**Background**

An operator of assembly lines joins bearings, bushes and shafts in its own press stations. It maintains and repairs them itself. It needs an electric servo press actuator: a motor-driven ram that hangs in a press frame, pushes or pulls, and reports its force. The need is 80 units a year.

**Goals**

- Push or pull with 80 kN, held for up to 4 s in every 20 s, and 35 kN without pause.
- Working stroke of at least 300 mm, at 50 mm/s or more.
- Carry tools of up to 50 kg, ram down, and hold them when power is cut. The tooling has its own guides for side loads.
- Last ten million pressings, with full force over the last 10 mm of each.
- Signal of at least 0.8 mV/V at 80 kN for the cabinet's bridge amplifier (5 V).
- Greasing and belt or chain adjustment, if any, with the unit in its frame.

**Constraints**

- Retracted, with its punch: at most 520 x 250 x 1,100 mm and 200 kg.
- Frame: steel plate 40 mm thick, bore 198 mm, four M16 on a 245 mm circle.
- Tool carriers: 95 mm spigot, six M10 on a 120 mm circle. Punches have a 30 mm shank, pulling tools an M24 thread.
- The cabinet's servo drive gives 330 V three-phase for a 2.7 kW motor. Sensor leads end in four-pole M12 plugs.
- Indoor factory air with metal dust and oil mist.
- The maker is a machine builder with sheet-metal work, machining, welding, grinding and assembly. Its suppliers cast, forge, mould, heat-treat, coat and build electronics and drive parts.

**Design reasoning**

**What 80 kN asks of the drive**

A screw of 10 mm lead needs 80,000 × 0.010 / 2π = 127 N m, or 151 N m with 0.87 for the screw and 0.97 for bearings, seals and guides. A 2.7 kW servo motor gives 8.7 N m rated and 19 N m peak at 3,000 rpm. With 0.95 for gearbox and belt, the ratio must be at least 151 / (19 × 0.95) = 8.4 for force. It may be 10 at most for 50 mm/s. That narrow window settles the reduction.

Ten million turns at 80 kN ask for a screw with a dynamic rating of 80 × 10^(1/3) = 172 kN.

**Folding the machine to fit 1,100 mm**

| Choice | Taken | Rejected, and why |
|---|---|---|
| Motor position | Beside the tube, joined by a belt: 965 mm long | In line: gearbox, adapter and motor add 427 mm in place of the 113 mm belt cover, about 1,280 mm |
| Reduction | 7:1 planetary and 44/56 pulleys, 8.91 in all | 7:1 with equal pulleys gives only 67 kN; 10:1 gives exactly 50 mm/s, with no margin |
| Screw | Planetary roller screw 48 x 10, rated 198 kN | Ball screws whose nut fits a 100 mm bore are rated well below 172 kN |
| Force sensor | Between thrust bearings and tube | At the ram's tip it adds length and a lead that moves 330 mm |

**Motor, gearbox and belt**

The force per motor torque is 2π × 8.91 × 0.802 / 0.010 = 4,490 N per N m. The rated torque therefore gives 39 kN and the peak 85 kN; 80 kN takes 17.8 N m. Held for 4 s in 20 s, that is 17.8 × √0.2 = 8.0 N m on average (rms). About 3.9 N m remains for the other 16 s. The speed is 3,000 / 60 / 8.91 × 10 = 56 mm/s.

The gearbox puts out 19 × 7 × 0.97 = 129 N m at peak, against its 220 N m. At about 2.7 kN of belt pull, its outer shaft bearing takes 2.7 × (36 + 46) / 36 = 6.2 kN, so the shaft runs on two taper roller bearings. The belt is a stock HTD 8M, 50 wide and 840 long, which sets the shafts 219.5 mm apart. The tube's plate slides 3 mm either way on the base plate. Two jack screws in a bar push it to tension the belt.

**A bearing hub that weighs the force**

Two 31310 taper roller bearings stand back to back in a hub. A web 5 mm thick and 11 mm wide joins the hub to a bolted rim. As a strip held at both edges, the web sees 6 × (80,000 / (π × 128)) × 5.5 / 5² = 263 MPa. The corners are estimated at 305 MPa, still to be tested, so the body is 42CrMo4, quenched and tempered. Four gauges under the web form a full bridge. An estimated 450 µm/m under each gives 0.9 mV/V.

The hub must touch nothing but the web and soft potting, or force would pass the gauges. The tube plate's bore therefore clears the hub and its cap by 3 mm all round.

**Guiding and stopping the ram**

The ram is 140 mm across. It runs in a PTFE-lined bush 60 long at the nose, which needs no grease, and on a bronze bush at its tail. Two bronze keys in opposite grooves take the screw's torque: 161 N m / (2 × 0.077 m) = 1.0 kN each at peak.

The working stroke is 330 mm, with 10 mm more at each end before steel meets steel. In front, the ram's head meets a land in the tube: 85,300 N on the ring between 143 and 148 mm is 75 MPa.

The ram displaces 5 litres a stroke, so the tube breathes through a sintered filter. A wiper keeps dust out at the nose.

**Tube and flange**

Pressing pulls the tube away from the frame. At its thinnest ring, 180 over 164 mm, 80 kN makes 18.5 MPa. The flange is welded on both sides, and its throats see about 12 MPa. The real load is bending, because the frame's bolts sit at four corners. On a 40 mm frame plate, the notch stress range at the rear weld is estimated at up to 148 MPa, against 157 allowed after stress relief. The rear fillet runs 12 mm along the tube, so that it covers the relief groove inside.

**Making 80 a year**

At this number, bar, tube and plate cost no tooling, so no piece gets a mould or pattern of its own.

| Pieces | Material | Process and what it asks |
|---|---|---|
| Housing tube, mounting flange | S355 | Turned, welded, stress-relieved, then ground; grooves and bore need a run-out |
| Ram | 42CrMo4 | Turned, milled, induction-hardened, ground |
| Transducer body | 42CrMo4 | Turned, web milled free, quenched and tempered, ground |
| Tool adapter | 42CrMo4 | Turned from bar, drilled from both ends |
| Punch | Tool steel O1 | Turned and drilled soft, hardened, ground |
| Nose ring, bearing cap, nut clamp ring, ram plug | C45 | Turned, blackened |
| Bearing spacer, grease baffle | C45 | Turned, faces ground |
| Seal sleeve | 16MnCr5 | Turned, case-hardened, ground |
| Rear bush; guide keys | Phosphor bronze | Turned; milled |
| Tube plate, base plate, tension bar | C45 | Milled from flat bar |
| Motor adapter | Aluminium 6061-T6 | Milled from block |
| Belt cover, side covers | DC01 | Laser-cut, then folded or rolled |
| Bridge board | FR4 | Bought-in etching, soldered leads |

Motor, gearbox, roller screw, bearings, belt, pulleys, front bush, seals, gauges and switch are bought.

**Leads that can't be swapped**

The force lead carries 5 V and ends in a B-coded M12 plug. The reference switch carries 24 V and ends in an A-coded one, so 24 V can't reach the bridge. Motor power and brake share a gland in the terminal box's wall, with the resolver socket beside it.

**Assembly and service**

The flange is welded to the tube first. Ram, screw, bearings and transducer are built as one cartridge that slides in from the rear. The tube plate closes it with twelve M8 through the rim. The drive on its base plate follows, then belt and pulleys together, and the cover.

Grease nipples for bearings and nut lie behind two plugs in the tube; the nut's lines up with the ram 53.5 mm out. The guide grooves have their own nipples outside.

**Check against the brief**

- Push 80 kN for 4 s in 20 s: not shown yet. The motor's 85 kN at peak and 8.7 N m rated leave only 6% and 9% in hand, on estimated efficiencies, which must be measured before release. The gearbox gives it; the belt, driven with 17.8 × 7 × 0.97 = 121 N m, is to be tested.
- Pull 80 kN: the drive gives the same force as in pushing, with the same doubt, and eight M10 at 30 N m clamp the nut with about 8 × 15 = 120 kN. The belt and the life in pulling are to be tested.
- 35 kN without pause: the motor gives 39 kN; the belt, at less than half of its torque at 80 kN, is to be tested here too.
- Stroke and speed: met, 330 mm and 56 mm/s, where 300 and 50 are asked.
- 50 kg tool held: missed, because a broken belt drops it. With the belt whole, it is held when power is cut: ram and tool, about 105 kg, turn the motor with 0.2 N m; the brake holds 16. The brake sits before the belt, so a broken belt frees the ram. A second, spring-applied brake must therefore act on the screw itself, and close when power is cut or a sensor finds that the screw no longer follows the motor; its torque for catching a falling ram has to be worked out, and it takes some of the 135 mm of length to spare. Prop the tool before reaching under it.
- Ten million pressings: missed. The flange's rear weld has only 157 / 148 = 1.06 in hand, too little where a break can hurt someone. The screw's rating gives (198 / 80)³ = 15 million turns. Web, belt and thrust bearings need proof, and so do the welds once the flange is thicker.
- Signal of 0.8 mV/V: to be tested, 0.9 estimated.
- Service in the frame: met for grease, by the two plugs and the outside nipples, and for the belt, by the jack screws with 3 mm either way. A new front bush needs the ram cartridge out.
- Size and mass: met as drawn, 465 x 221 x 965 mm over the screw heads, and 175 kg, against 520 x 250 x 1,100 mm and 200 kg; the screw's brake and the thicker flange must stay within the 135 mm and 25 kg left.
- Frame, tool faces and plugs: met, with a 198 mm pilot and four M16 on 245 mm; a 95 mm recess and six M10 on 120 mm; a 30 mm shank bore and M24; four-pole M12.
- Supply: the motor suits 330 V and 2.7 kW. Whether the cabinet's drive gives 6.4 × 17.8 / 8.7 = 13 A for 4 s must be asked of the buyer.
- Dust and oil mist: to be tested.

A weak spot that I don't accept: the weld has little fatigue margin, and a frame plate under 40 mm takes it away. If it cracks through, pressing tears the tube off its flange. The flange must be thicker, at some cost in mass; how much has to be worked out, with the safety factor for a weld whose break can hurt someone. Toward the nose, the tube's seat leaves it 5 mm to grow. Any growth toward the rear puts the rear weld over the guide grooves, so their thinner wall and the weld's shrinkage then belong in that sum.

Weak spots that I accept:

- The force signal doesn't see the rear stop. The reference switch and the drive's current limit guard that end.
- At full stroke with the loosest fits, the punch tip can swing 0.7 mm either way, so close work relies on the tooling's guides.
- The three M5 screws only hold a punch; pulling tools must use the M24 thread.

The model that follows has neither the screw's brake nor the thicker flange yet. I won't release it until both are in.

design.py (build123d, millimetres) builds the pieces and their assembly, and ends with product, the parts list, where each made piece names the folder of its shop programs. Its other words: bodies: what moves as one, the first standing still; joins: how the copies of a body hold; joints: a tree, each at 0 in the pose drawn; stops: copies that meet at the end of a range; couples: gears, screws, belts and cables; cables: drawn only; order: each copy with the way it comes from, and how far; show: about six seconds of the product at work; stands: false if it is held, hung or bolted down; mounted: what a wall, door or bench holds; part_of: the larger machine; in_place: wound, tied or threaded where it sits; yearly: how many are made in a year; spec: the ratings, loads, sizes and flows of such a product; drives: what moves each axis; tools: tool points with their payload; unit: two parts of one bought reducer or screw; tolerances: datums, sizes and fits that matter, by piece. Part 1 of 3:

FILE: design.py
"""Electric servo press, 80 kN: servo motor, 7:1 planetary gearbox, toothed belt, roller screw, guided ram, force transducer."""
import math

from build123d import *


# ---------------------------------------------------------------- threads and fits
PITCH = {2: 0.4, 4: 0.7, 5: 0.8, 6: 1, 8: 1.25, 10: 1.5, 24: 3}
TAP_DRILL = {2: 1.6, 4: 3.3, 5: 4.2, 6: 5, 8: 6.8, 10: 8.5, 24: 21}
CLEARANCE = {2: 2.2, 4: 4.5, 5: 5.5, 6: 6.6, 8: 9, 10: 11}
CAP_HEAD = {2: (3.8, 1.5), 4: (7, 3), 5: (8.5, 4), 6: (10, 5), 8: (13, 6), 10: (16, 8)}  # ISO 4762: head, key
BUTTON_HEAD = {4: (7.6, 2.2, 2.5), 5: (9.5, 2.75, 3)}  # ISO 7380: head, height, key
THIN_NUT = {8: (13, 4), 12: (18, 6)}  # ISO 4035: across flats, height
DRILL_POINT, RUN_OUT = 140, 3  # blind holes are drilled three pitches past the thread
PILOT_PLAY, RUNNING_PLAY, BUSH_PRESS = 0.04, 0.08, 0.08
BUSH_GIVE = 0.06  # a thin bush loses this much of its running play when it is pressed home
LIP_GRIP, CASE_GRIP = 2, 0.3  # of a seal as sold, on the diameter
EDGE, LEAD_IN = 0.5, 1

# ---------------------------------------------------------------- drive train
FORCE, MOTOR_RATED, MOTOR_PEAK, MOTOR_RPM = 80000, 8.7, 19, 3000
SUN_TEETH, PLANET_TEETH, RING_TEETH = 18, 45, 108
GEAR_MODULE, PLANETS = 1, 3
DRIVE_TEETH, SCREW_TEETH, BELT_TEETH = 44, 56, 105  # HTD 840-8M-50
BELT_PITCH, BELT_W = 8, 50
SCREW_D, SCREW_LEAD = 48, 10
STROKE, OVERTRAVEL = 330, 10
EFFICIENCY = 0.97 * 0.98 * 0.87 * 0.97  # gearbox, belt, roller screw, thrust bearings with seals and guides
GEAR_RATIO = 1 + RING_TEETH / SUN_TEETH
RATIO = GEAR_RATIO * SCREW_TEETH / DRIVE_TEETH
NEWTONS_PER_NM = 2000 * math.pi * RATIO * EFFICIENCY / SCREW_LEAD
MOTOR_X = 219.47  # centre distance of the stock belt
DRIVE_R, SCREW_R = (teeth * BELT_PITCH / (2 * math.pi) for teeth in (DRIVE_TEETH, SCREW_TEETH))
BELT_SLANT = math.asin((SCREW_R - DRIVE_R) / MOTOR_X)
BELT_RUN = MOTOR_X * math.cos(BELT_SLANT)

# ---------------------------------------------------------------- belt cover and plates
COVER_H, COVER_T, COVER_BEND = 113, 1.5, 1.5
COVER_PLAY, COVER_RELIEF, COVER_SEAM = 0.1, 1, 0.2
BASE_W, BASE_L, BASE_T, BASE_CORNER = 212, 412, 22, 2
BASE_X0, BASE_X1, BASE_Z = -BASE_W / 2, BASE_L - BASE_W / 2, COVER_H - BASE_T
COVER_SCREW_X = (-56, 256)
COVER_SCREW_Z, COVER_TAP = BASE_Z + BASE_T / 2, 13
COVER_SCREWS = [(x, side * BASE_W / 2, side * 90) for x in COVER_SCREW_X for side in (-1, 1)] + [(BASE_X0, 0, 180), (BASE_X1, 0, 0)]
POCKET_L, POCKET_W, POCKET_DEEP, POCKET_R = 134, 156, 8, 10
PLATE_T, PLATE_X1, PLATE_SCREW = 17, 110, 86
PLATE_SCREWS = [(sx * PLATE_SCREW, sy * PLATE_SCREW) for sx, sy in ((1, 1), (-1, 1), (-1, -1), (1, -1))]
TENSION_TRAVEL = 6  # the tube plate slides this far on the base plate
PLATE_BORE, PLATE_SPIGOT_D, PLATE_SPIGOT = 134, 146, 3
PLATE_RECESS, PLATE_SINK_D, PLATE_SINK = 2, 14, 9
BAR_X, BAR_W, JACK_Y, JACK_L = 126, 24, 70, 35
BAR_SCREWS = [(BAR_X, side * PLATE_SCREW) for side in (-1, 1)]
WASHER_D, WASHER_BORE, WASHER_T = 20, 10.5, 2  # ISO 7089 M10

# ---------------------------------------------------------------- housing tube; its own x axis lies in the guide grooves
GROOVE_ANGLE = 30
TUBE_D, TUBE_Z, TUBE_L = 180, 157, 619
TUBE_BORE, GROOVE_W, GROOVE_R = 150, 20, 81
NOSE_Z, NOSE_D, NOSE_L, FLANGE_SEAT = TUBE_Z + TUBE_L, 170, 13, 178
LAND_BORE, LAND_L, NOSE_SPIGOT = 142, 10, 2  # the land is the ram's front stop
RELIEF_D, RELIEF_L = 164, 8  # run-out for the guide grooves and the grinding wheel
FRONT_BUSH_D, FRONT_BUSH_L, FRONT_BUSH_WALL, FRONT_BUSH_JOINT = 145, 60, 2.45, 0.5  # ISO 3547, as fitted
LAND_Z = NOSE_Z + NOSE_SPIGOT - FRONT_BUSH_L - LAND_L
RIM_CIRCLE, RIM_SCREWS, RIM_TAP = 164, 12, 15
LUBE_ANGLE, SWITCH_ANGLE = 90, -60  # from the groove
BEARING_Z, LUBE_Z, SWITCH_Z, SPARE_SWITCH_Z = 173, 402, 276, (304, 484)
LUBE_PORT, SWITCH_PORT, NIPPLE_PORT = (20, 1.5, 26, 88.5), (12, 1, 22, 89), (6, 1, 14, 89.5)  # thread, pitch, spot face and its radius
BREATHER_PORT, BREATHER_ANGLE, BREATHER_Z = (20, 1.5, 30, 88.5), -GROOVE_ANGLE, 212  # toward the motor, behind the leads
SIDE_COVER_Z, SIDE_COVER_L, SIDE_COVER_ARC = (251, 531), 98, 24
SIDE_COVER_T, SIDE_SCREW_GAP = 1, 82
SLOT_L, SLOT_W = 60, 12  # switch slots under the side covers

# ---------------------------------------------------------------- mounting flange and nose
FLANGE_Z, FLANGE_W, FLANGE_T, FLANGE_CORNER = 742, 200, 26, 2
PILOT_D, PILOT_H, COLLAR_D, WELD_LEG = 198, 4, 206, 8  # frame pilot 198 f7
REAR_WELD_L = 12  # the rear fillet's leg along the tube: it covers the relief inside, so that its toe lies on the full wall
FLANGE_CIRCLE, FLANGE_HOLE = 245, 17.5  # four M16 into the press frame
EARTH_Y, EARTH_TAP = -71, 10
NOSE_RING_D, NOSE_RING_H = 171, 15
NOSE_RING_BORE, WIPER_H, NOSE_CIRCLE = 144, 8, 160
NOSE_SCREWS, NOSE_SINK_D = 6, 7.5
NOSE_SINK, NOSE_TAP = 5, 12

# ---------------------------------------------------------------- ram
RAM_D, RAM_TOP, RAM_UNDER = 140, 809, 0.01  # 140 h6
RAM_Z, RAM_BORE, HEAD_D, REAR_BUSH_L = 282, 85, 149, 25
RAM_L = RAM_TOP - RAM_Z
HEAD_TOP = LAND_Z - STROKE - OVERTRAVEL - RAM_Z
TOOL_RECESS_D, TOOL_RECESS, TOOL_CIRCLE = 95, 7, 120  # tool face: 95 H7 and six M10
TOOL_SCREWS, TOOL_TAP = 6, 22
PLUG_D, PLUG_T, PLUG_SEAT = 90, 8, 24
CIRCLIP_T, CIRCLIP_GROOVE_D, CIRCLIP_GROOVE_W = 3, 93.5, 3.15  # DIN 472 90 x 3
NUT_D, NUT_L, NUT_SUNK, NUT_BORE = 100, 127, 3, 80
NUT_KEY, NUT_KEY_Z = (12, 8, 50), 33  # DIN 6885 A
KEY_SUNK, KEY_PROUD = 5, 3.3  # DIN 6885 depths in shaft and hub
GREASE_Z, GREASE_GROOVE_D, GREASE_GROOVE_W = NUT_SUNK + NUT_L / 2, 109, 9
NIPPLE_WELL_D, NIPPLE_WELL_R = 19, 62  # room for a grease gun's coupler
GUIDE_Z, GUIDE_L, GUIDE_T = 51, 44, 12
GUIDE_FLOOR, GUIDE_SCREW_GAP, GUIDE_SINK_D = 68, 20, 10
GUIDE_SINK, GUIDE_TAP = 6, 8
CLAMP_D, CLAMP_T, CLAMP_BORE = 148, 24, 64
CLAMP_GAP, CLAMP_SINK_D, CLAMP_SINK = 1, 18, 11
CLAMP_CIRCLE, CLAMP_SCREWS, CLAMP_TAP = 120, 8, 24
CLAMP_Z = RAM_Z - CLAMP_GAP - CLAMP_T
ROLLERS, ROLLER_L, ROLLER_PIN = 10, 102, 8
CARRIER_T, NUT_WIPER = 6.4, 6

# ---------------------------------------------------------------- tool
ADAPTER_FLANGE_D, ADAPTER_FLANGE_T, ADAPTER_D = 142, 19, 100
ADAPTER_SHOULDER, ADAPTER_H, ADAPTER_TOP_D = 89, 103, 78
ADAPTER_SPIGOT, SHANK_D, SHANK_L, SHANK_ROOM = 6, 30, 20, 2
PULL_THREAD, PULL_TAP = 24, 40  # a pulling tool screws in below the seat; the M5 screws only carry a punch's weight
PUNCH_D, PUNCH_H, PUNCH_COLLAR_D = 46, 53, 77
PUNCH_COLLAR_T, PUNCH_CIRCLE = 13, 60
PUNCH_SCREWS, PUNCH_TAP = 3, 14
PUNCH_Z = RAM_TOP + ADAPTER_H

# ---------------------------------------------------------------- force transducer and thrust bearings
RIM_D, RIM_Z = 176, COVER_H + PLATE_T - PLATE_RECESS
RIM_SUNK, RIM_BORE = 3, 150  # the rim is registered in the tube's end
RIM_H, BEARINGS_L = TUBE_Z + RIM_SUNK - RIM_Z, 2 * (BEARING_Z - RIM_Z)
HUB_L = CLAMP_Z - OVERTRAVEL - RIM_Z  # the hub's end is the ram's rear stop
WEB_T, WEB_FILLET, HUB_FILLET = 5, 2, 4  # at the rated force 450 um/m under each gauge and 305 MPa in the worst corner
HUB_D, HUB_MOUTH, RIB_BORE = 128, 112, 86
WEB_Z, WEB_CIRCLE = RIM_H - WEB_T, (HUB_D + RIM_BORE) / 2
JOURNAL_D, THRUST_D, THRUST_T = 50, 110, 29.25  # taper roller bearing 31310
CONE_W, CUP_W = 27, 19
CONE_SUNK = 5
CUP_SEAT, CUP_BORE = CONE_SUNK + THRUST_T, THRUST_D - 0.03  # 110 N6
HUB_NIPPLE_R = 63
GLAND_PORT, GLAND_Z = (12, 1.5, 20, 86.5), 15
# The web bends in an S: pressing stretches its underside by the hub and shortens it by the rim. Opposite gauges cancel the belt's pull.
# Each pair of opposite arms has one short and one long lead, so that the copper's drift cancels too.
GAUGES = [(67, 15), (72, 105), (67, 195), (72, 285)]  # radius and angle, in their order round the bridge
GAUGE_L, GAUGE_W, GAUGE_T = 2.5, 5, 0.3
POTTING_SUNK = 1
BOARD_ANGLE, BOARD_R, BOARD_L = -30, 74, 28
BOARD_W, BOARD_T = 16, 1.6
BOARD_CORNER, BOARD_TAP = 3, 5.5
BOARD_HOLES = [(4.5, side * 10.5) for side in (-1, 1)]
BOARD_POCKET, BOARD_ROOM, BOARD_POCKET_R = 14, 1, 4
PAD_PITCH, PAD_ROWS = 3.6, (-3.1, -6.1)  # wires are soldered in, in pairs, where the board overhangs the ring groove
LEAD_PADS = [(x, 0) for x in PAD_ROWS]
GAUGE_PADS = [(x, side * 2 * PAD_PITCH) for side in (-1, 1) for x in PAD_ROWS[::-side]]
CAP_T, CAP_H, CAP_BOSS_D = 6, 14, 100
CAP_SPIGOT, CAP_BORE, CAP_LIP = 3, 64, 3
CAP_CIRCLE, CAP_SCREWS, CAP_TAP = 119, 6, 8
SEAL_BORE, SEAL_D, SEAL_W = 60, 80, 8  # DIN 3760
SLEEVE_L, LOCKNUT_D, LOCKNUT_H, LOCKNUT_PITCH = 22, 70, 20, 1.5
SLEEVE_NOSE_D, SLEEVE_NOSE_ANGLE = 56, 20  # lead-in for the seal's lip, DIN 3760
SLEEVE_Z = RIM_Z + CONE_SUNK - SLEEVE_L
SPACER_D, SPACER_BORE = 58, 50.2
SPACER_L = BEARINGS_L - 2 * (CONE_SUNK + CONE_W)  # ground to suit each pair of bearings, for 0.03 of preload
BAFFLE_D, BAFFLE_T, BAFFLE_Z = 109, 4, RIM_Z + BEARINGS_L - CONE_SUNK  # old grease leaves by the gap round it, into the tube
SCREW_COLLAR_D, SCREW_COLLAR_L, SCREW_TOP = 60, 20, 762
SHOULDER_Z = BAFFLE_Z + BAFFLE_T

# ---------------------------------------------------------------- belt drive
SHAFT_D, SHAFT_L, SHAFT_SHOULDER_Z, SHAFT_KEY = 32, 58, 87, (10, 8, 50)
PULLEY_Z, PULLEY_W, PULLEY_TEETH_W, PULLEY_FLANGE_T = 26, 60, 54, 1.5
BELT_LAND, BELT_BACK = 0.686, 1.554  # HTD 8M: from the pitch line
BELT_TOOTH, PULLEY_GROOVE = (2.59, 3.38, 0.76), (2.63, 3.6, 0.975)  # ISO 13050 H8M: radius, depth, radius of the corners
DRIVE_PULLEY, SCREW_PULLEY = (DRIVE_TEETH, 119, 88), (SCREW_TEETH, 148, 116)  # 44-8M-50 and 56-8M-50: teeth, flanges, recess
DRIVE_BUSH, SCREW_BUSH = (69.85, 31.75, 66.7), (85.7, 44.5, 82.5)  # taper bushes 2012 and 2517: cone, length, screw circle
DRIVE_GRUB, SCREW_GRUB = (11.1, 22), (12.7, 25)  # their screws, 7/16 and 1/2 inch
BUSH_TAPER, BUSH_SLIT = 8, 2

# ---------------------------------------------------------------- gearbox, from its flange face
GEARBOX_Z, GEARBOX_D, GEARBOX_H = COVER_H - POCKET_DEEP, 122, 82
GEARBOX_FLANGE_T, GEARBOX_CORNERS, GEARBOX_CIRCLE = 11, 164, 145
GEARBOX_PILOT_D, GEARBOX_PILOT = 110, 16
GEAR_Z, GEAR_W, GEAR_BACKLASH = 43, 16, 0.1
PLANET_PIN, PLANET_CARRIER_D = 16, 88
RING_GEAR_Z, GEARBOX_COVER_Z = 36, 66
PLANET_R = GEAR_MODULE * (SUN_TEETH + PLANET_TEETH) / 2
INPUT_BEARING = (35, 62, 14)  # 6007
# Two taper roller bearings 30208 stand back to back, so that their loads act 36 apart: 6.2 kN on the outer one at 2.7 kN of belt pull.
OUTPUT_BORE, OUTPUT_D, OUTPUT_T, OUTPUT_CONE_W, OUTPUT_CUP_W = 40, 80, 19.75, 18, 16
OUTPUT_RIB_D, OUTPUT_RIB, OUTPUT_SEAL_W = 71, 3, 7
OUTPUT_CLIP = (47, 37.5, 1.75)  # outside, groove, thickness
OUTPUT_RIB_Z = RING_GEAR_Z - OUTPUT_T - OUTPUT_RIB
OUTPUT_CLIP_Z = OUTPUT_RIB_Z - OUTPUT_T - OUTPUT_CLIP[2]
CLAMP_HUB_D, CLAMP_HUB_Z, CLAMP_HUB_H = 60, 84, 16
CLAMP_HUB_SLIT, CLAMP_HUB_SCREW_X, CLAMP_HUB_SEAT = 2, 20, 12
MOUNT_Z, MOUNT_D, MOUNT_NECK = GEARBOX_Z + GEARBOX_H, 126, 16
MOUNT_STEP_W, MOUNT_STEP, MOUNT_H = 134, 26, 38
MOUNT_BORE, MOUNT_RECESS, MOUNT_CIRCLE = 84, 4, 100
MOUNT_SCREWS, MOUNT_SINK_D, MOUNT_SEAT = 4, 11, 16
MOUNT_ACCESS_D, MOUNT_KEY_D, MOUNT_SPIGOT = 11, 8, 2
ACCESS_PLUG_X, ACCESS_PLUG_L = 48, 9

# ---------------------------------------------------------------- servo motor, from its flange face
MOTOR_Z, MOTOR_W, MOTOR_CORNER = MOUNT_Z + MOUNT_H, 145, 10
MOTOR_FLANGE_T, MOTOR_D = 16, 148
MOTOR_PILOT_D, MOTOR_PILOT, MOTOR_CIRCLE = 130, 3.5, 165  # IEC 72 flange 165
MOTOR_SHAFT_D, MOTOR_SHAFT_L = 24, 50
SHIELD_Z, REAR_COVER_Z, END_CAP_Z, MOTOR_L = 249, 261, 298, 307
MOTOR_PAD, MOTOR_RIB = (151, 55), (144, 76)  # across the motor, and width
MOTOR_GROOVES = [(30, 5, 68), (22, 2.5, 73)]  # place, width, floor
SCALLOP_D, SCALLOP_H = 22, 24
STATOR_D, STATOR_BORE, STATOR_Z = 130, 78, 50
STATOR_L, STATOR_SLOTS, END_TURNS = 85, 12, 18
ROTOR_D, MAGNET_T, POLES = 76, 4, 8
MOTOR_BEARING, LEAD_HOLE_Z, LEAD_HOLE_D = (30, 62, 16), 185, 24
BRAKE_D, BRAKE_H, BRAKE_DISC_T = 110, 44, 7
RESOLVER_D, RESOLVER_H, RESOLVER_LEAD_R = 52, 22, 60
BOX_X, BOX_Z, BOX_DEEP = 78.5, 202, 57
BOX_W, BOX_H, BOX_WALL = 125, 80, 3
BOX_LID, BOX_CORNER = 12, 4
BOX_SCREWS = (113, 68)
POWER_GLAND_Y, RESOLVER_SOCKET_Y, BOX_PORT_X = 25, -15, 101
TERMINALS, TERMINAL_PITCH, TERMINAL_Z, TERMINAL_BLOCK = 6, 12, 215, (16, 22)  # U, V, W, earth and the brake's pair

# ---------------------------------------------------------------- switch and leads
SWITCH_TIP_R, SWITCH_L = 75.5, 40  # set 1.5 off the nut clamp ring, which leaves it about 20 up the stroke
LEAD_D, PLUG_BODY_D, PLUG_L = 4.5, 15, 45
GLAND_H = {12: 19, 25: 22}
COIL_Y, COIL_TURNS, COIL_SKEW, TIE_BITE = 62, 3, 0.18, 0.6
FORCE_COIL, SWITCH_COIL = (101, 212, 62, 5.5), (126, 212, 62, 10)  # x, z, half height, spread of the turns
FORCE_PLUG, SWITCH_PLUG = (100, -18, 140), (245, 93, 123)  # where the leads end


# ================================================================ helpers
def contour(*corners):
    """A turned contour of (diameter, z) points; a third number chamfers that corner. The ends meet the end faces."""
    points = []
    for before, (d, z, *cut), after in zip((None, *corners), corners, (*corners[1:], None)):
        for other in (before, after) if cut else ():
            if other is None:
                points.append((d - 2 * cut[0], z))
            else:
                part = abs(cut[0]) / math.hypot((other[0] - d) / 2, other[1] - z)
                points.append((d + (other[0] - d) * part, z + (other[1] - z) * part))
        points += [] if cut else [(d, z)]
    return points


def section(outside, inside=None):
    """Half section between two contours that both run upward; solid if there is no inner one."""
    inside = inside or [(0, outside[0][1]), (0, outside[-1][1])]
    return Plane.XZ * Face(Wire.make_polygon([(d / 2, z) for d, z in outside + inside[::-1]]))


def tapped(size, depth):
    """A blind tapped hole down from the origin, with its drilled end."""
    drilled = depth + RUN_OUT * PITCH[size]
    point = TAP_DRILL[size] / 2 / math.tan(math.radians(DRILL_POINT / 2))
    outline = [(0, 0), (size / 2, 0), (size / 2, -depth), (TAP_DRILL[size] / 2, -depth), (TAP_DRILL[size] / 2, -drilled), (0, -drilled - point)]
    return Solid.revolve(Plane.XZ * Face(Wire.make_polygon(outline)), 360, Axis.Z)


def circle_of(d, count, start=0):
    return [(d / 2 * math.cos(a), d / 2 * math.sin(a)) for a in (math.radians(start + 360 * k / count) for k in range(count))]


def at(points, z, down=False):
    """Places at height z; down turns them over."""
    return [Location((x, y, z), (180 * down, 0, 0)) for x, y in points]


def radial(angle, r, z):
    """A place whose own z axis points away from the middle."""
    return Rot(0, 0, angle) * Pos(r, 0, z) * Rot(0, 90, 0)


def polar(r, angle, z=0):
    return (r * math.cos(math.radians(angle)), r * math.sin(math.radians(angle)), z)


def toothed(teeth, module, tip_r, root_r, thickness, flank=20, turn=0):
    """Outline of an involute wheel; thickness is a tooth's on the pitch circle, and a tooth stands at the angle turn."""
    r, a = teeth * module / 2, math.radians(flank)
    base = r * math.cos(a)

    def half(radius):
        b = math.acos(min(base / radius, 1))
        return math.degrees(thickness / (2 * r) + math.tan(a) - a - math.tan(b) + b)

    radii, edges = (root_r, (root_r + tip_r) / 2, tip_r), []
    for k in range(teeth):
        middle, step = turn + 360 * k / teeth, 360 / teeth
        rise, fall = ([polar(radius, middle + side * half(radius)) for radius in radii] for side in (-1, 1))
        edges += [Edge.make_three_point_arc(*rise), Edge.make_line(rise[2], fall[2]), Edge.make_three_point_arc(*fall[::-1]),
                  Edge.make_line(fall[0], polar(root_r, middle + step - half(root_r)))]
    return Face(Wire(edges))


def gear_outline(teeth, inner=False):
    r, m, way = teeth * GEAR_MODULE / 2, GEAR_MODULE, -1 if inner else 1
    return toothed(teeth, m, r + (1.25 if inner else 1) * m, r - (0.9 if inner else 1.25) * m, math.pi * m / 2 - way * GEAR_BACKLASH)


LOW = (Align.CENTER, Align.CENTER, Align.MIN)
HIGH = (Align.CENTER, Align.CENTER, Align.MAX)

# ================================================================ hole patterns
RIM_HOLES = circle_of(RIM_CIRCLE, RIM_SCREWS, 180 / RIM_SCREWS)
NOSE_HOLES = circle_of(NOSE_CIRCLE, NOSE_SCREWS, 180 / NOSE_SCREWS)
FLANGE_HOLES = circle_of(FLANGE_CIRCLE, 4, 45)
TOOL_HOLES = circle_of(TOOL_CIRCLE, TOOL_SCREWS)
ADAPTER_HOLES = circle_of(TOOL_CIRCLE, TOOL_SCREWS, GROOVE_ANGLE)
PUNCH_HOLES = circle_of(PUNCH_CIRCLE, PUNCH_SCREWS)
CLAMP_HOLES = circle_of(CLAMP_CIRCLE, CLAMP_SCREWS, 180 / CLAMP_SCREWS)
CAP_HOLES = circle_of(CAP_CIRCLE, CAP_SCREWS)
GUIDE_HOLES = [(side * GUIDE_SCREW_GAP / 2, 0) for side in (-1, 1)]
GEARBOX_HOLES = circle_of(GEARBOX_CIRCLE, 4, 45)
MOUNT_HOLES = circle_of(MOUNT_CIRCLE, MOUNT_SCREWS)
MOTOR_HOLES = circle_of(MOTOR_CIRCLE, 4, 45)
SIDE_SCREW_Z = [z + side * SIDE_SCREW_GAP / 2 for z in SIDE_COVER_Z for side in (-1, 1)]
TUBE_PORTS = [(LUBE_PORT, LUBE_ANGLE, (BEARING_Z, LUBE_Z)), (SWITCH_PORT, SWITCH_ANGLE, (SWITCH_Z, *SPARE_SWITCH_Z)),
              (NIPPLE_PORT, 0, (LUBE_Z,)), (NIPPLE_PORT, 180, (LUBE_Z,)), (BREATHER_PORT, BREATHER_ANGLE, (BREATHER_Z,))]

# ================================================================ housing
FLANGE_FOOT = -FLANGE_T - PILOT_H
SEAT_Z, LAND, TUBE_END = FLANGE_Z + FLANGE_FOOT - TUBE_Z, LAND_Z - TUBE_Z, TUBE_L + NOSE_SPIGOT
SEAT_D, NOSE_SPIGOT_D, GROOVE_L = FLANGE_SEAT - RUNNING_PLAY, TUBE_BORE - RUNNING_PLAY, LAND - RELIEF_L
TUBE_OUTSIDE = contour((TUBE_D, 0, EDGE), (TUBE_D, SEAT_Z), (SEAT_D, SEAT_Z), (SEAT_D, TUBE_L - NOSE_L - (FLANGE_SEAT - NOSE_D) / 2),
                       (NOSE_D, TUBE_L - NOSE_L), (NOSE_D, TUBE_L, EDGE), (NOSE_SPIGOT_D, TUBE_L), (NOSE_SPIGOT_D, TUBE_END, EDGE))
TUBE_INSIDE = contour((RIM_D, 0, -EDGE), (RIM_D, RIM_SUNK), (TUBE_BORE, RIM_SUNK, LEAD_IN), (TUBE_BORE, LAND), (LAND_BORE, LAND, EDGE),
                      (LAND_BORE, LAND + LAND_L, EDGE), (FRONT_BUSH_D, LAND + LAND_L), (FRONT_BUSH_D, TUBE_END, -LEAD_IN))


def make_housing_tube():
    with BuildPart() as tube:
        revolve(section(TUBE_OUTSIDE, TUBE_INSIDE), Axis.Z)
        with Locations((0, 0, GROOVE_L)):
            Cylinder(RELIEF_D / 2, RELIEF_L, align=LOW, mode=Mode.SUBTRACT)
        Box(2 * GROOVE_R, GROOVE_W, GROOVE_L, align=LOW, mode=Mode.SUBTRACT)  # two guide grooves, closed toward the nose
        with Locations(at(RIM_HOLES, RIM_SUNK, down=True)):
            add(tapped(8, RIM_TAP), mode=Mode.SUBTRACT)
        with Locations(at(NOSE_HOLES, TUBE_L)):
            add(tapped(4, NOSE_TAP), mode=Mode.SUBTRACT)
        for (thread, _, face_d, face_r), angle, heights in TUBE_PORTS:
            with Locations([radial(angle, face_r, z - TUBE_Z) for z in heights]):
                Cylinder(face_d / 2, TUBE_D / 4, align=LOW, mode=Mode.SUBTRACT)
                Cylinder(thread / 2, TUBE_D / 4, align=HIGH, mode=Mode.SUBTRACT)
        with BuildSketch(*[Plane(radial(0, GROOVE_R, z - TUBE_Z)) for z in SIDE_COVER_Z]):
            SlotOverall(SLOT_L, SLOT_W)
        extrude(amount=TUBE_D / 4, mode=Mode.SUBTRACT)
        with Locations([radial(0, GROOVE_R, z - TUBE_Z) for z in SIDE_SCREW_Z]):
            Cylinder(4 / 2, TUBE_D / 4, align=LOW, mode=Mode.SUBTRACT)
    return tube.part


FLANGE_OUTSIDE = contour((COLLAR_D, FLANGE_FOOT), (COLLAR_D, -FLANGE_T), (1.5 * FLANGE_W, -FLANGE_T), (1.5 * FLANGE_W, 0), (PILOT_D - RUNNING_PLAY, 0),
                         (PILOT_D - RUNNING_PLAY, PILOT_H, EDGE))
FLANGE_INSIDE = contour((FLANGE_SEAT, FLANGE_FOOT, -EDGE), (FLANGE_SEAT, PILOT_H))


def make_mounting_flange():
    with BuildPart() as flange:
        revolve(section(FLANGE_OUTSIDE, FLANGE_INSIDE), Axis.Z)
        with BuildSketch():
            RectangleRounded(FLANGE_W, FLANGE_W, FLANGE_CORNER)
        extrude(amount=-FLANGE_FOOT, both=True, mode=Mode.INTERSECT)
        with Locations(FLANGE_HOLES):
            Hole(FLANGE_HOLE / 2)
        with Locations(Pos(0, EARTH_Y, 0) * radial(180, FLANGE_W / 2, -FLANGE_T / 2)):  # protective earth, M8
            add(tapped(8, EARTH_TAP), mode=Mode.SUBTRACT)
    return flange.part


def make_weld_bead(d, length):
    """The fillet that the welder lays between the flange's face, at z = 0, and the tube."""
    with BuildPart() as bead:
        revolve(section([(d + 2 * WELD_LEG, 0), (d, length)], [(d, 0)]), Axis.Z)
    return bead.part


NOSE_RING_OUTSIDE = contour((NOSE_RING_D, 0, EDGE), (NOSE_RING_D, NOSE_RING_H, LEAD_IN))
NOSE_RING_INSIDE = contour((TUBE_BORE, 0, -EDGE), (TUBE_BORE, NOSE_SPIGOT + WIPER_H), (NOSE_RING_BORE, NOSE_SPIGOT + WIPER_H), (NOSE_RING_BORE, NOSE_RING_H, -EDGE))


def make_nose_ring():
    with BuildPart() as ring:
        revolve(section(NOSE_RING_OUTSIDE, NOSE_RING_INSIDE), Axis.Z)
        with Locations(at(NOSE_HOLES, NOSE_RING_H)):
            CounterBoreHole(CLEARANCE[4] / 2, NOSE_SINK_D / 2, NOSE_SINK)
    return ring.part


def make_front_bush():
    """Bought: steel strip, rolled and lined with PTFE, which runs without grease."""
    bore = FRONT_BUSH_D - 2 * FRONT_BUSH_WALL
    with BuildPart() as bush:
        revolve(section(contour((FRONT_BUSH_D, 0, EDGE), (FRONT_BUSH_D, FRONT_BUSH_L, EDGE)), contour((bore, 0, -EDGE), (bore, FRONT_BUSH_L, -EDGE))), Axis.Z)
        Box(FRONT_BUSH_JOINT, FRONT_BUSH_D, FRONT_BUSH_L, align=(Align.CENTER, Align.MIN, Align.MIN), mode=Mode.SUBTRACT)
    return bush.part


def plain_ring(d, bore, height):
    with BuildPart() as ring:
        with BuildSketch():
            Circle(d / 2)
            Circle(bore / 2, mode=Mode.SUBTRACT)
        extrude(amount=height)
    return ring.part


def make_side_cover():
    """Curved about the z axis, as it lies on the tube."""
    with BuildPart() as cover:
        with BuildSketch(Plane.XZ.rotated((0, 0, -SIDE_COVER_ARC / 2))):
            with Locations(((TUBE_D + SIDE_COVER_T) / 2, 0)):
                Rectangle(SIDE_COVER_T, SIDE_COVER_L)
        revolve(axis=Axis.Z, revolution_arc=SIDE_COVER_ARC)
        with Locations([radial(0, TUBE_D / 2, side * SIDE_SCREW_GAP / 2) for side in (-1, 1)]):
            Hole(CLEARANCE[4] / 2)
    return cover.part


# ================================================================ ram
RAM_SHAFT, RAM_TAIL, NUT_END, PLUG_Z = RAM_D - RAM_UNDER, RAM_D + BUSH_PRESS, NUT_SUNK + NUT_L, RAM_L - PLUG_SEAT
RAM_OUTSIDE = contour((RAM_TAIL, 0, LEAD_IN), (RAM_TAIL, REAR_BUSH_L), (HEAD_D, REAR_BUSH_L, EDGE), (HEAD_D, HEAD_TOP, EDGE), (RAM_SHAFT, HEAD_TOP),
                      (RAM_SHAFT, RAM_L, LEAD_IN))
RAM_INSIDE = contour((NUT_D, 0, -LEAD_IN), (NUT_D, NUT_END), (RAM_BORE, NUT_END), (RAM_BORE, PLUG_Z), (PLUG_D, PLUG_Z), (PLUG_D, RAM_L - TOOL_RECESS, EDGE),
                     (TOOL_RECESS_D, RAM_L - TOOL_RECESS), (TOOL_RECESS_D, RAM_L, -EDGE))


def make_ram():
    with BuildPart() as ram:
        revolve(section(RAM_OUTSIDE, RAM_INSIDE), Axis.Z)
        with Locations((0, 0, GREASE_Z)):  # feeds the nut and gives the keyway its run-out
            Cylinder(GREASE_GROOVE_D / 2, GREASE_GROOVE_W, mode=Mode.SUBTRACT)
        with Locations((0, 0, PLUG_Z + PLUG_T)):
            Cylinder(CIRCLIP_GROOVE_D / 2, CIRCLIP_GROOVE_W, align=LOW, mode=Mode.SUBTRACT)
        Box(NUT_D / 2 + KEY_PROUD, NUT_KEY[0], GREASE_Z, align=(Align.MIN, Align.CENTER, Align.MIN), mode=Mode.SUBTRACT)
        with Locations(at(CLAMP_HOLES, 0, down=True)):
            add(tapped(10, CLAMP_TAP), mode=Mode.SUBTRACT)
        with Locations(at(TOOL_HOLES, RAM_L)):
            add(tapped(10, TOOL_TAP), mode=Mode.SUBTRACT)
        for angle in (0, 180):
            with BuildSketch(Plane(radial(angle, GUIDE_FLOOR, GUIDE_Z))):
                SlotOverall(GUIDE_L, GROOVE_W)
            extrude(amount=GUIDE_T, mode=Mode.SUBTRACT)
            with Locations([radial(angle, GUIDE_FLOOR, GUIDE_Z + along) for along, _ in GUIDE_HOLES]):
                add(tapped(5, GUIDE_TAP), mode=Mode.SUBTRACT)
        with Locations(radial(LUBE_ANGLE, NIPPLE_WELL_R, GREASE_Z)):
            Cylinder(NIPPLE_WELL_D / 2, RAM_D / 4, align=LOW, mode=Mode.SUBTRACT)
            Cylinder(NIPPLE_PORT[0] / 2, RAM_D / 4, align=HIGH, mode=Mode.SUBTRACT)
    return ram.part


REAR_BUSH_D = TUBE_BORE - RUNNING_PLAY - BUSH_GIVE
REAR_BUSH_OUTSIDE = contour((REAR_BUSH_D, 0, LEAD_IN), (REAR_BUSH_D, REAR_BUSH_L, LEAD_IN))
REAR_BUSH_INSIDE = contour((RAM_D, 0, -EDGE), (RAM_D, REAR_BUSH_L, -LEAD_IN))


def make_rear_bush():
    with BuildPart() as bush:
        revolve(section(REAR_BUSH_OUTSIDE, REAR_BUSH_INSIDE), Axis.Z)
    return bush.part


def make_guide_key():
    with BuildPart() as key:
        with BuildSketch():
            SlotOverall(GUIDE_L - RUNNING_PLAY, GROOVE_W - RUNNING_PLAY)
        extrude(amount=GUIDE_T)
        chamfer(key.edges().group_by(Axis.Z)[0] + key.edges().group_by(Axis.Z)[-1], EDGE)
        with Locations(at(GUIDE_HOLES, GUIDE_T)):
            CounterBoreHole(CLEARANCE[5] / 2, GUIDE_SINK_D / 2, GUIDE_SINK)
    return key.part


# The spigot bears on the nut; the flange stays 0.5 to 1.5 clear of the ram, so that the screws, at 30 N m, preload the nut against its shoulder.
CLAMP_H = CLAMP_T + CLAMP_GAP + NUT_SUNK
CLAMP_OUTSIDE = contour((CLAMP_D, 0, LEAD_IN), (CLAMP_D, CLAMP_T, EDGE), (NUT_D - RUNNING_PLAY, CLAMP_T), (NUT_D - RUNNING_PLAY, CLAMP_H, EDGE))
CLAMP_INSIDE = contour((CLAMP_BORE, 0, -EDGE), (CLAMP_BORE, CLAMP_H, -EDGE))


def make_nut_clamp_ring():
    with BuildPart() as ring:
        revolve(section(CLAMP_OUTSIDE, CLAMP_INSIDE), Axis.Z)
        with Locations(at(CLAMP_HOLES, 0, down=True)):  # the heads lie below the face that meets the rear stop
            CounterBoreHole(CLEARANCE[10] / 2, CLAMP_SINK_D / 2, CLAMP_SINK)
    return ring.part


PLUG_OUTSIDE = contour((PLUG_D - RUNNING_PLAY, 0, LEAD_IN), (PLUG_D - RUNNING_PLAY, PLUG_T, EDGE))


def make_ram_plug():
    with BuildPart() as plug:
        revolve(section(PLUG_OUTSIDE), Axis.Z)
    return plug.part


# ================================================================ tool
ADAPTER_OUTSIDE = contour((TOOL_RECESS_D - PILOT_PLAY, -ADAPTER_SPIGOT, LEAD_IN), (TOOL_RECESS_D - PILOT_PLAY, 0), (ADAPTER_FLANGE_D, 0, LEAD_IN),
                          (ADAPTER_FLANGE_D, ADAPTER_FLANGE_T, LEAD_IN), (ADAPTER_D, ADAPTER_FLANGE_T, LEAD_IN), (ADAPTER_D, ADAPTER_SHOULDER),
                          (ADAPTER_TOP_D, ADAPTER_H))
ADAPTER_BORE, SHANK_FLOOR = TAP_DRILL[PULL_THREAD], ADAPTER_H - SHANK_L - SHANK_ROOM
ADAPTER_INSIDE = contour((ADAPTER_BORE, -ADAPTER_SPIGOT), (ADAPTER_BORE, SHANK_FLOOR), (SHANK_D, SHANK_FLOOR), (SHANK_D, ADAPTER_H, -LEAD_IN))


def make_tool_adapter():
    with BuildPart() as adapter:
        revolve(section(ADAPTER_OUTSIDE, ADAPTER_INSIDE), Axis.Z)
        with Locations((0, 0, SHANK_FLOOR)):
            Hole(PULL_THREAD / 2, PULL_TAP)
        with Locations(ADAPTER_HOLES):
            Hole(CLEARANCE[10] / 2)
        with Locations(at(PUNCH_HOLES, ADAPTER_H)):
            add(tapped(5, PUNCH_TAP), mode=Mode.SUBTRACT)
    return adapter.part


PUNCH_OUTSIDE = contour((SHANK_D - PILOT_PLAY, -SHANK_L, LEAD_IN), (SHANK_D - PILOT_PLAY, 0, EDGE), (PUNCH_COLLAR_D, 0, EDGE),
                        (PUNCH_COLLAR_D, PUNCH_COLLAR_T, LEAD_IN),
                        (PUNCH_D, PUNCH_COLLAR_T, LEAD_IN), (PUNCH_D, PUNCH_H, LEAD_IN))


def make_punch():
    with BuildPart() as punch:
        revolve(section(PUNCH_OUTSIDE), Axis.Z)
        with Locations(PUNCH_HOLES):
            Hole(CLEARANCE[5] / 2)
    return punch.part


# ================================================================ force transducer: bearing hub, gauged web and bolted rim in one piece
TRANSDUCER_OUTSIDE = contour((RIM_D - RUNNING_PLAY, 0, EDGE), (RIM_D - RUNNING_PLAY, RIM_H, EDGE), (HUB_D, RIM_H), (HUB_D, HUB_L, EDGE))
TRANSDUCER_INSIDE = contour((CUP_BORE, 0, -EDGE), (CUP_BORE, CUP_SEAT), (RIB_BORE, CUP_SEAT), (RIB_BORE, BEARINGS_L - CUP_SEAT),
                            (CUP_BORE, BEARINGS_L - CUP_SEAT), (CUP_BORE, BEARINGS_L), (HUB_MOUTH, BEARINGS_L + 3 * LEAD_IN), (HUB_MOUTH, HUB_L, -EDGE))
BOARD_PLACE = Rot(0, 0, BOARD_ANGLE) * Location((BOARD_R, 0, BOARD_POCKET), (180, 0, 0))
GAUGE_PLACES = [Rot(0, 0, angle) * Location((r, 0, WEB_Z), (180, 0, 0)) for r, angle in GAUGES]


def gauge_room():
    """The ring groove that leaves the web, with the board's pocket. No hole leads from it into the tube."""
    with BuildPart() as room:
        with BuildSketch(Plane.XZ):
            with Locations((WEB_CIRCLE / 2, WEB_Z / 2)):
                groove = Rectangle((RIM_BORE - HUB_D) / 2, WEB_Z)
            fillet(groove.vertices().group_by(Axis.Y)[-1], WEB_FILLET)
        revolve(axis=Axis.Z)
        with BuildSketch(Plane(BOARD_PLACE)):
            RectangleRounded(BOARD_W + 2 * BOARD_ROOM, BOARD_L + 2 * BOARD_ROOM, BOARD_POCKET_R)
        extrude(amount=BOARD_POCKET)
    return room.part


def make_transducer_body():
    with BuildPart() as body:
        revolve(section(TRANSDUCER_OUTSIDE, TRANSDUCER_INSIDE), Axis.Z)
        fillet(body.edges().filter_by(GeomType.CIRCLE).filter_by_position(Axis.Z, RIM_H, RIM_H).sort_by(SortBy.RADIUS)[0], HUB_FILLET)
        add(gauge_room(), mode=Mode.SUBTRACT)
        with Locations([BOARD_PLACE * Pos(x, y) for x, y in BOARD_HOLES]):
            add(tapped(2, BOARD_TAP), mode=Mode.SUBTRACT)
        with Locations(RIM_HOLES):
            Hole(CLEARANCE[8] / 2)
        with Locations(at(CAP_HOLES, 0, down=True)):
            add(tapped(5, CAP_TAP), mode=Mode.SUBTRACT)
        with Locations(radial(0, GLAND_PORT[3], GLAND_Z)):
            Cylinder(GLAND_PORT[2] / 2, RIM_H, align=LOW, mode=Mode.SUBTRACT)
            Cylinder(GLAND_PORT[0] / 2, GLAND_PORT[3] - WEB_CIRCLE / 2, align=HIGH, mode=Mode.SUBTRACT)
        with Locations(radial(LUBE_ANGLE, HUB_NIPPLE_R, BEARINGS_L / 2)):
            Cylinder(NIPPLE_PORT[2] / 2, RIM_H, align=LOW, mode=Mode.SUBTRACT)
            Cylinder(NIPPLE_PORT[0] / 2, HUB_NIPPLE_R, align=HIGH, mode=Mode.SUBTRACT)
    return body.part


def make_potting():
    """Soft resin that seals in gauges, wires and board; it is too soft to carry force past the web."""
    with BuildPart() as potting:
        add(gauge_room())
        Cylinder(RIM_D / 2, POTTING_SUNK, align=LOW, mode=Mode.SUBTRACT)
        with BuildSketch(Plane(BOARD_PLACE)):
            RectangleRounded(BOARD_W, BOARD_L, BOARD_CORNER)
        extrude(amount=BOARD_T, mode=Mode.SUBTRACT)
        with Locations([BOARD_PLACE * place for place in at(BOARD_HOLES, BOARD_T)]):
            Cylinder(CAP_HEAD[2][0] / 2, 2, align=LOW, mode=Mode.SUBTRACT)
        with Locations(GAUGE_PLACES):
            Box(GAUGE_L, GAUGE_W, GAUGE_T, align=LOW, mode=Mode.SUBTRACT)
    return potting.part


CAP_OUTSIDE = contour((CUP_BORE - PILOT_PLAY, -CAP_SPIGOT, EDGE), (CUP_BORE - PILOT_PLAY, 0), (HUB_D, 0, EDGE), (HUB_D, CAP_T, EDGE),
                      (CAP_BOSS_D, CAP_T), (CAP_BOSS_D, CAP_H, EDGE))
CAP_INSIDE = contour((SEAL_D, -CAP_SPIGOT, -LEAD_IN), (SEAL_D, CAP_H - CAP_LIP), (CAP_BORE, CAP_H - CAP_LIP), (CAP_BORE, CAP_H, -EDGE))


def make_bearing_cap():
    with BuildPart() as cap:
        revolve(section(CAP_OUTSIDE, CAP_INSIDE), Axis.Z)
        with Locations(CAP_HOLES):
            Hole(CLEARANCE[5] / 2)
    return cap.part


SLEEVE_NOSE_L = (SEAL_BORE - SLEEVE_NOSE_D) / 2 / math.tan(math.radians(SLEEVE_NOSE_ANGLE))
SLEEVE_OUTSIDE = contour((SLEEVE_NOSE_D, 0), (SEAL_BORE, SLEEVE_NOSE_L), (SEAL_BORE, SLEEVE_L, EDGE))
SLEEVE_BORE = JOURNAL_D + PILOT_PLAY
SLEEVE_INSIDE = contour((SLEEVE_BORE, 0, -EDGE), (SLEEVE_BORE, SLEEVE_L, -EDGE))


def make_seal_sleeve():
    with BuildPart() as sleeve:
        revolve(section(SLEEVE_OUTSIDE, SLEEVE_INSIDE), Axis.Z)
    return sleeve.part


SPACER_OUTSIDE = contour((SPACER_D, 0, EDGE), (SPACER_D, SPACER_L, EDGE))
SPACER_INSIDE = contour((SPACER_BORE, 0, -EDGE), (SPACER_BORE, SPACER_L, -EDGE))


def make_bearing_spacer():
    with BuildPart() as spacer:
        revolve(section(SPACER_OUTSIDE, SPACER_INSIDE), Axis.Z)
    return spacer.part


BAFFLE_OUTSIDE = contour((BAFFLE_D, 0, EDGE), (BAFFLE_D, BAFFLE_T, EDGE))
BAFFLE_INSIDE = contour((SPACER_BORE, 0, -EDGE), (SPACER_BORE, BAFFLE_T, -EDGE))


def make_grease_baffle():
    with BuildPart() as baffle:
        revolve(section(BAFFLE_OUTSIDE, BAFFLE_INSIDE), Axis.Z)
    return baffle.part


def make_bridge_board():
    with BuildPart() as board:
        with BuildSketch():
            RectangleRounded(BOARD_W, BOARD_L, BOARD_CORNER)
            with Locations(BOARD_HOLES):
                Circle(CLEARANCE[2] / 2, mode=Mode.SUBTRACT)
        extrude(amount=BOARD_T)
    return board.part


# ================================================================ plates and belt cover
PLATE_RIM_HOLES = circle_of(RIM_CIRCLE, RIM_SCREWS, GROOVE_ANGLE + 180 / RIM_SCREWS)
PLATE_L, PLATE_MIDDLE, BASE_MIDDLE = PLATE_X1 - BASE_X0, (BASE_X0 + PLATE_X1) / 2, (BASE_X0 + BASE_X1) / 2


def make_tube_plate():
    with BuildPart() as plate:
        with BuildSketch():
            with Locations((PLATE_MIDDLE, 0)):
                RectangleRounded(PLATE_L, BASE_W, BASE_CORNER)
            with Locations(PLATE_SCREWS):
                SlotOverall(CLEARANCE[10] + TENSION_TRAVEL, CLEARANCE[10], mode=Mode.SUBTRACT)
        extrude(amount=PLATE_T)
        Cylinder((PLATE_SPIGOT_D - RUNNING_PLAY) / 2, PLATE_SPIGOT, align=HIGH)
        chamfer(plate.edges().group_by(Axis.Z)[0], EDGE)
        with Locations((0, 0, PLATE_T)):
            CounterBoreHole(PLATE_BORE / 2, RIM_D / 2, PLATE_RECESS)
        with Locations(at(PLATE_RIM_HOLES, 0, down=True)):
            CounterBoreHole(CLEARANCE[8] / 2, PLATE_SINK_D / 2, PLATE_SINK)
    return plate.part


BASE_GEARBOX_HOLES = [(MOTOR_X + x, y) for x, y in GEARBOX_HOLES]


def make_base_plate():
    with BuildPart() as plate:
        with BuildSketch():
            with Locations((BASE_MIDDLE, 0)):
                RectangleRounded(BASE_L, BASE_W, BASE_CORNER)
            SlotOverall(PLATE_SPIGOT_D + TENSION_TRAVEL, PLATE_SPIGOT_D, mode=Mode.SUBTRACT)  # guides the tube plate's spigot
            with Locations((MOTOR_X, 0)):
                Circle(GEARBOX_PILOT_D / 2, mode=Mode.SUBTRACT)
        extrude(amount=BASE_T)
        with BuildSketch(Plane.XY.offset(BASE_T)):
            with Locations((MOTOR_X, 0)):
                RectangleRounded(POCKET_L, POCKET_W, POCKET_R)
        extrude(amount=-POCKET_DEEP, mode=Mode.SUBTRACT)
        with Locations(PLATE_SCREWS + BAR_SCREWS):
            Hole(10 / 2)
        with Locations(BASE_GEARBOX_HOLES):
            Hole(8 / 2)
        with Locations([Pos(x, y) * radial(angle, 0, BASE_T / 2) for x, y, angle in COVER_SCREWS]):
            add(tapped(5, COVER_TAP), mode=Mode.SUBTRACT)
    return plate.part


def make_tension_bar():
    with BuildPart() as bar:
        with BuildSketch():
            RectangleRounded(BAR_W, BASE_W, BASE_CORNER)
        extrude(amount=PLATE_T)
        with Locations([(0, y) for _, y in BAR_SCREWS]):
            Hole(CLEARANCE[10] / 2)
        with Locations([Pos(0, side * JACK_Y) * radial(0, 0, PLATE_T / 2) for side in (-1, 1)]):
            Hole(8 / 2)
    return bar.part


COVER_L, COVER_W = (size + 2 * (COVER_PLAY + COVER_T) for size in (BASE_L, BASE_W))
COVER_NOTCH = COVER_BEND + COVER_T + COVER_RELIEF


def channel(width):
    """Section of the folded sheet across one way."""
    with BuildSketch() as fold:
        RectangleRounded(width, 2 * COVER_H, COVER_BEND + COVER_T, align=(Align.CENTER, Align.MIN))
        with Locations((0, COVER_T)):
            RectangleRounded(width - 2 * COVER_T, 2 * COVER_H, COVER_BEND, align=(Align.CENTER, Align.MIN), mode=Mode.SUBTRACT)
        Rectangle(width, COVER_H, align=(Align.CENTER, Align.MIN), mode=Mode.INTERSECT)
    return fold.sketch


def make_belt_cover():
    """A folded tray about its own middle; the long walls lap past the end walls."""
    with BuildPart() as cover:
        extrude(Plane.YZ * channel(COVER_W), COVER_L / 2 - COVER_NOTCH, both=True)
        extrude(Plane.XZ * channel(COVER_L), COVER_W / 2 - COVER_NOTCH, both=True)
        with BuildSketch(Plane.XY.offset(COVER_NOTCH)):
            with GridLocations(0, COVER_W - COVER_T, 1, 2):
                Rectangle(COVER_L, COVER_T)
            with GridLocations(COVER_L - COVER_T, 0, 2, 1):
                Rectangle(COVER_T, COVER_W - 2 * (COVER_T + COVER_SEAM))
        extrude(amount=COVER_H - COVER_NOTCH)
        with Locations([Pos(x - BASE_MIDDLE, y) * radial(angle, 0, COVER_SCREW_Z) for x, y, angle in COVER_SCREWS]):
            Cylinder(CLEARANCE[5] / 2, 2 * COVER_T, align=LOW, mode=Mode.SUBTRACT)
    return cover.part


MOUNT_ACCESS_Z = CLAMP_HUB_Z + CLAMP_HUB_H / 2 - GEARBOX_H


def make_motor_adapter():
    with BuildPart() as adapter:
        Cylinder(MOUNT_D / 2, MOUNT_NECK, align=LOW)
        for width, low, high in ((MOUNT_STEP_W, MOUNT_NECK, MOUNT_STEP), (MOTOR_W, MOUNT_STEP, MOUNT_H)):
            with BuildSketch(Plane.XY.offset(low)):
                RectangleRounded(width, width, MOTOR_CORNER - (MOTOR_W - width) / 2)
            extrude(amount=high - low)
        with Locations((0, 0, MOUNT_H)):
            CounterBoreHole(MOUNT_BORE / 2, MOTOR_PILOT_D / 2, MOUNT_RECESS)  # registers for gearbox and motor
        with Locations(at(MOUNT_HOLES, MOUNT_H)):
            CounterBoreHole(CLEARANCE[6] / 2, MOUNT_SINK_D / 2, MOUNT_H - MOUNT_SEAT)
        with Locations(MOTOR_HOLES):
            Hole(10 / 2)
        with Locations(Pos(0, CLAMP_HUB_SCREW_X) * radial(0, 0, MOUNT_ACCESS_Z)):  # way in for the clamp screw's key, on the side away from the tube
            Cylinder(MOUNT_KEY_D / 2, MOUNT_D, align=LOW, mode=Mode.SUBTRACT)
            with Locations((0, 0, ACCESS_PLUG_X)):  # the plug stops on this step
                Cylinder(MOUNT_ACCESS_D / 2, MOUNT_D, align=LOW, mode=Mode.SUBTRACT)
    return adapter.part

# ================================================================ bought: belt drive
def round_teeth(count, size, place):
    """Outline of HTD teeth or grooves; place(k, along, deep) lays out the k-th of them."""
    radius, depth, corner = size
    rise, share, bend = depth - radius - corner, radius / (radius + corner), corner * math.sqrt(0.5)
    half = math.sqrt((radius + corner) ** 2 - rise ** 2)
    side = [(half, 0), (half - bend, corner - bend), (half * share, depth - radius - rise * share)]
    edges = []
    for k in range(count):
        points = [place(k, along, deep) for along, deep in [(-along, deep) for along, deep in side] + [(0, depth)] + side[::-1]]
        edges += [Edge.make_three_point_arc(*points[n:n + 3]) for n in (0, 2, 4)] + [Edge.make_line(points[-1], place((k + 1) % count, -half, 0))]
    return Wire(edges)


def bush_cone(bush):
    d, length, _ = bush
    return [(d, 0), (d - 2 * length * math.tan(math.radians(BUSH_TAPER / 2)), length)]


def grub_holes(bush):
    """The first and the last take the screws; one moved to the middle hole frees the bush."""
    return [polar(bush[2] / 2, angle)[:2] for angle in (-90, 0, 90)]


def make_pulley(size, bush, grub):
    """Flanged, bored for a taper bush that enters from below."""
    teeth, flange_d, recess_d = size
    r, rim = teeth * BELT_PITCH / (2 * math.pi) - BELT_LAND, (PULLEY_W - PULLEY_TEETH_W) / 2
    hub_d = 2 * (r - PULLEY_GROOVE[1] - LEAD_IN)
    grooves = round_teeth(teeth, PULLEY_GROOVE, lambda k, along, deep: polar(r - deep, 360 * k / teeth + math.degrees(along / (r - PULLEY_GROOVE[2])), rim))
    with BuildPart() as wheel:
        revolve(section(contour((hub_d, 0, EDGE), (hub_d, PULLEY_W, EDGE))), Axis.Z)
        extrude(Face(grooves), PULLEY_TEETH_W, dir=(0, 0, 1))
        with Locations([(0, 0, z) for z in (rim - PULLEY_FLANGE_T, PULLEY_W - rim)]):
            Cylinder(flange_d / 2, PULLEY_FLANGE_T, align=LOW)
        revolve(section(bush_cone(bush) + contour((recess_d, bush[1]), (recess_d, PULLEY_W, -EDGE))), Axis.Z, mode=Mode.SUBTRACT)
        with Locations(grub_holes(bush)):
            Hole(grub[0] / 2)
    return wheel.part


def make_taper_bush(bush, grub):
    """Two screws, half in the pulley and half in the bush, drive the slit cone home, which closes on the shaft."""
    d, length, _ = bush
    with BuildPart() as cone:
        revolve(section(bush_cone(bush), contour((SHAFT_D, 0, -EDGE), (SHAFT_D, length, -LEAD_IN))), Axis.Z)
        with BuildSketch():
            Rectangle(SHAFT_D / 2 + KEY_PROUD, SHAFT_KEY[0], align=(Align.MIN, Align.CENTER))
            Rectangle(d, BUSH_SLIT, align=(Align.MAX, Align.CENTER))
        extrude(amount=length, mode=Mode.SUBTRACT)
        with Locations(grub_holes(bush)):
            Cylinder(grub[0] / 2, grub[1], align=LOW, mode=Mode.SUBTRACT)
    return cone.part


def belt_point(s, out):
    """The point s along the belt's pitch line, clockwise from where it leaves the screw pulley, and out beyond that line."""
    a = BELT_SLANT
    legs = (BELT_RUN, DRIVE_R * (math.pi - 2 * a), BELT_RUN)
    if s < legs[0]:
        return (SCREW_R + out) * math.sin(a) + s * math.cos(a), (SCREW_R + out) * math.cos(a) - s * math.sin(a)
    if s < sum(legs[:2]):
        t = math.pi / 2 - a - (s - legs[0]) / DRIVE_R
        return MOTOR_X + (DRIVE_R + out) * math.cos(t), (DRIVE_R + out) * math.sin(t)
    if s < sum(legs):
        s -= sum(legs[:2])
        return MOTOR_X + (DRIVE_R + out) * math.sin(a) - s * math.cos(a), -(DRIVE_R + out) * math.cos(a) - s * math.sin(a)
    t = a - math.pi / 2 - (s - sum(legs)) / SCREW_R
    return (SCREW_R + out) * math.cos(t), (SCREW_R + out) * math.sin(t)


def make_timing_belt():
    inside = round_teeth(BELT_TEETH, BELT_TOOTH, lambda k, along, deep: belt_point((k + 0.5) * BELT_PITCH + along, 0.03 - BELT_LAND - deep))
    (x1, y1), (x2, y2) = belt_point(0, BELT_BACK), belt_point(BELT_RUN, BELT_BACK)
    with BuildPart() as belt:
        with BuildLine() as back:
            Line((x1, y1), (x2, y2))
            ThreePointArc((x2, y2), (MOTOR_X + DRIVE_R + BELT_BACK, 0), (x2, -y2))
            Line((x2, -y2), (x1, -y1))
            ThreePointArc((x1, -y1), (-SCREW_R - BELT_BACK, 0), (x1, y1))
        extrude(Face(back.wire(), [inside]), BELT_W, dir=(0, 0, 1))
    return belt.part


# A pulley groove stands where the belt has a tooth.
SCREW_PHASE = (90 - math.degrees(BELT_SLANT + BELT_PITCH / 2 / SCREW_R)) % (360 / SCREW_TEETH)
DRIVE_PHASE = (90 - math.degrees(BELT_SLANT + (BELT_PITCH / 2 - BELT_RUN) / DRIVE_R)) % (360 / DRIVE_TEETH)

# ================================================================ bought: roller screw, from the shoulder of its journal
SHAFT_END_Z = SHAFT_SHOULDER_Z - SHAFT_L
SHAFT_KEY_Z = SHAFT_END_Z + SHAFT_L / 2
LOCK_THREAD_TOP, JOURNAL_M5 = SLEEVE_Z + 2, JOURNAL_D + 0.02
ROLLER_D, ROLLER_R = (NUT_BORE - SCREW_D) / 2, (NUT_BORE + SCREW_D) / 4


# The five-start thread of screw and nut is drawn as its pitch cylinder
def make_roller_screw():
    corners = [(SHAFT_D - 0.02, SHAFT_END_Z, LEAD_IN), (SHAFT_D - 0.02, SHAFT_SHOULDER_Z), (JOURNAL_D, SHAFT_SHOULDER_Z, LEAD_IN),
               (JOURNAL_D, SLEEVE_Z + SLEEVE_L), (JOURNAL_M5, SLEEVE_Z + SLEEVE_L + LEAD_IN), (JOURNAL_M5, SHOULDER_Z),
               (SCREW_COLLAR_D, SHOULDER_Z, EDGE), (SCREW_COLLAR_D, SHOULDER_Z + SCREW_COLLAR_L, LEAD_IN), (SCREW_D, SHOULDER_Z + SCREW_COLLAR_L),
               (SCREW_D, SCREW_TOP, 2)]
    with BuildPart() as screw:
        revolve(section(contour(*[(d, z - SHOULDER_Z, *cut) for d, z, *cut in corners])), Axis.Z)
        with BuildSketch(Plane(radial(0, SHAFT_D / 2 - KEY_SUNK, SHAFT_KEY_Z - SHOULDER_Z))):
            SlotOverall(SHAFT_KEY[2], SHAFT_KEY[0])
        extrude(amount=SHAFT_KEY[1], mode=Mode.SUBTRACT)
    return screw.part
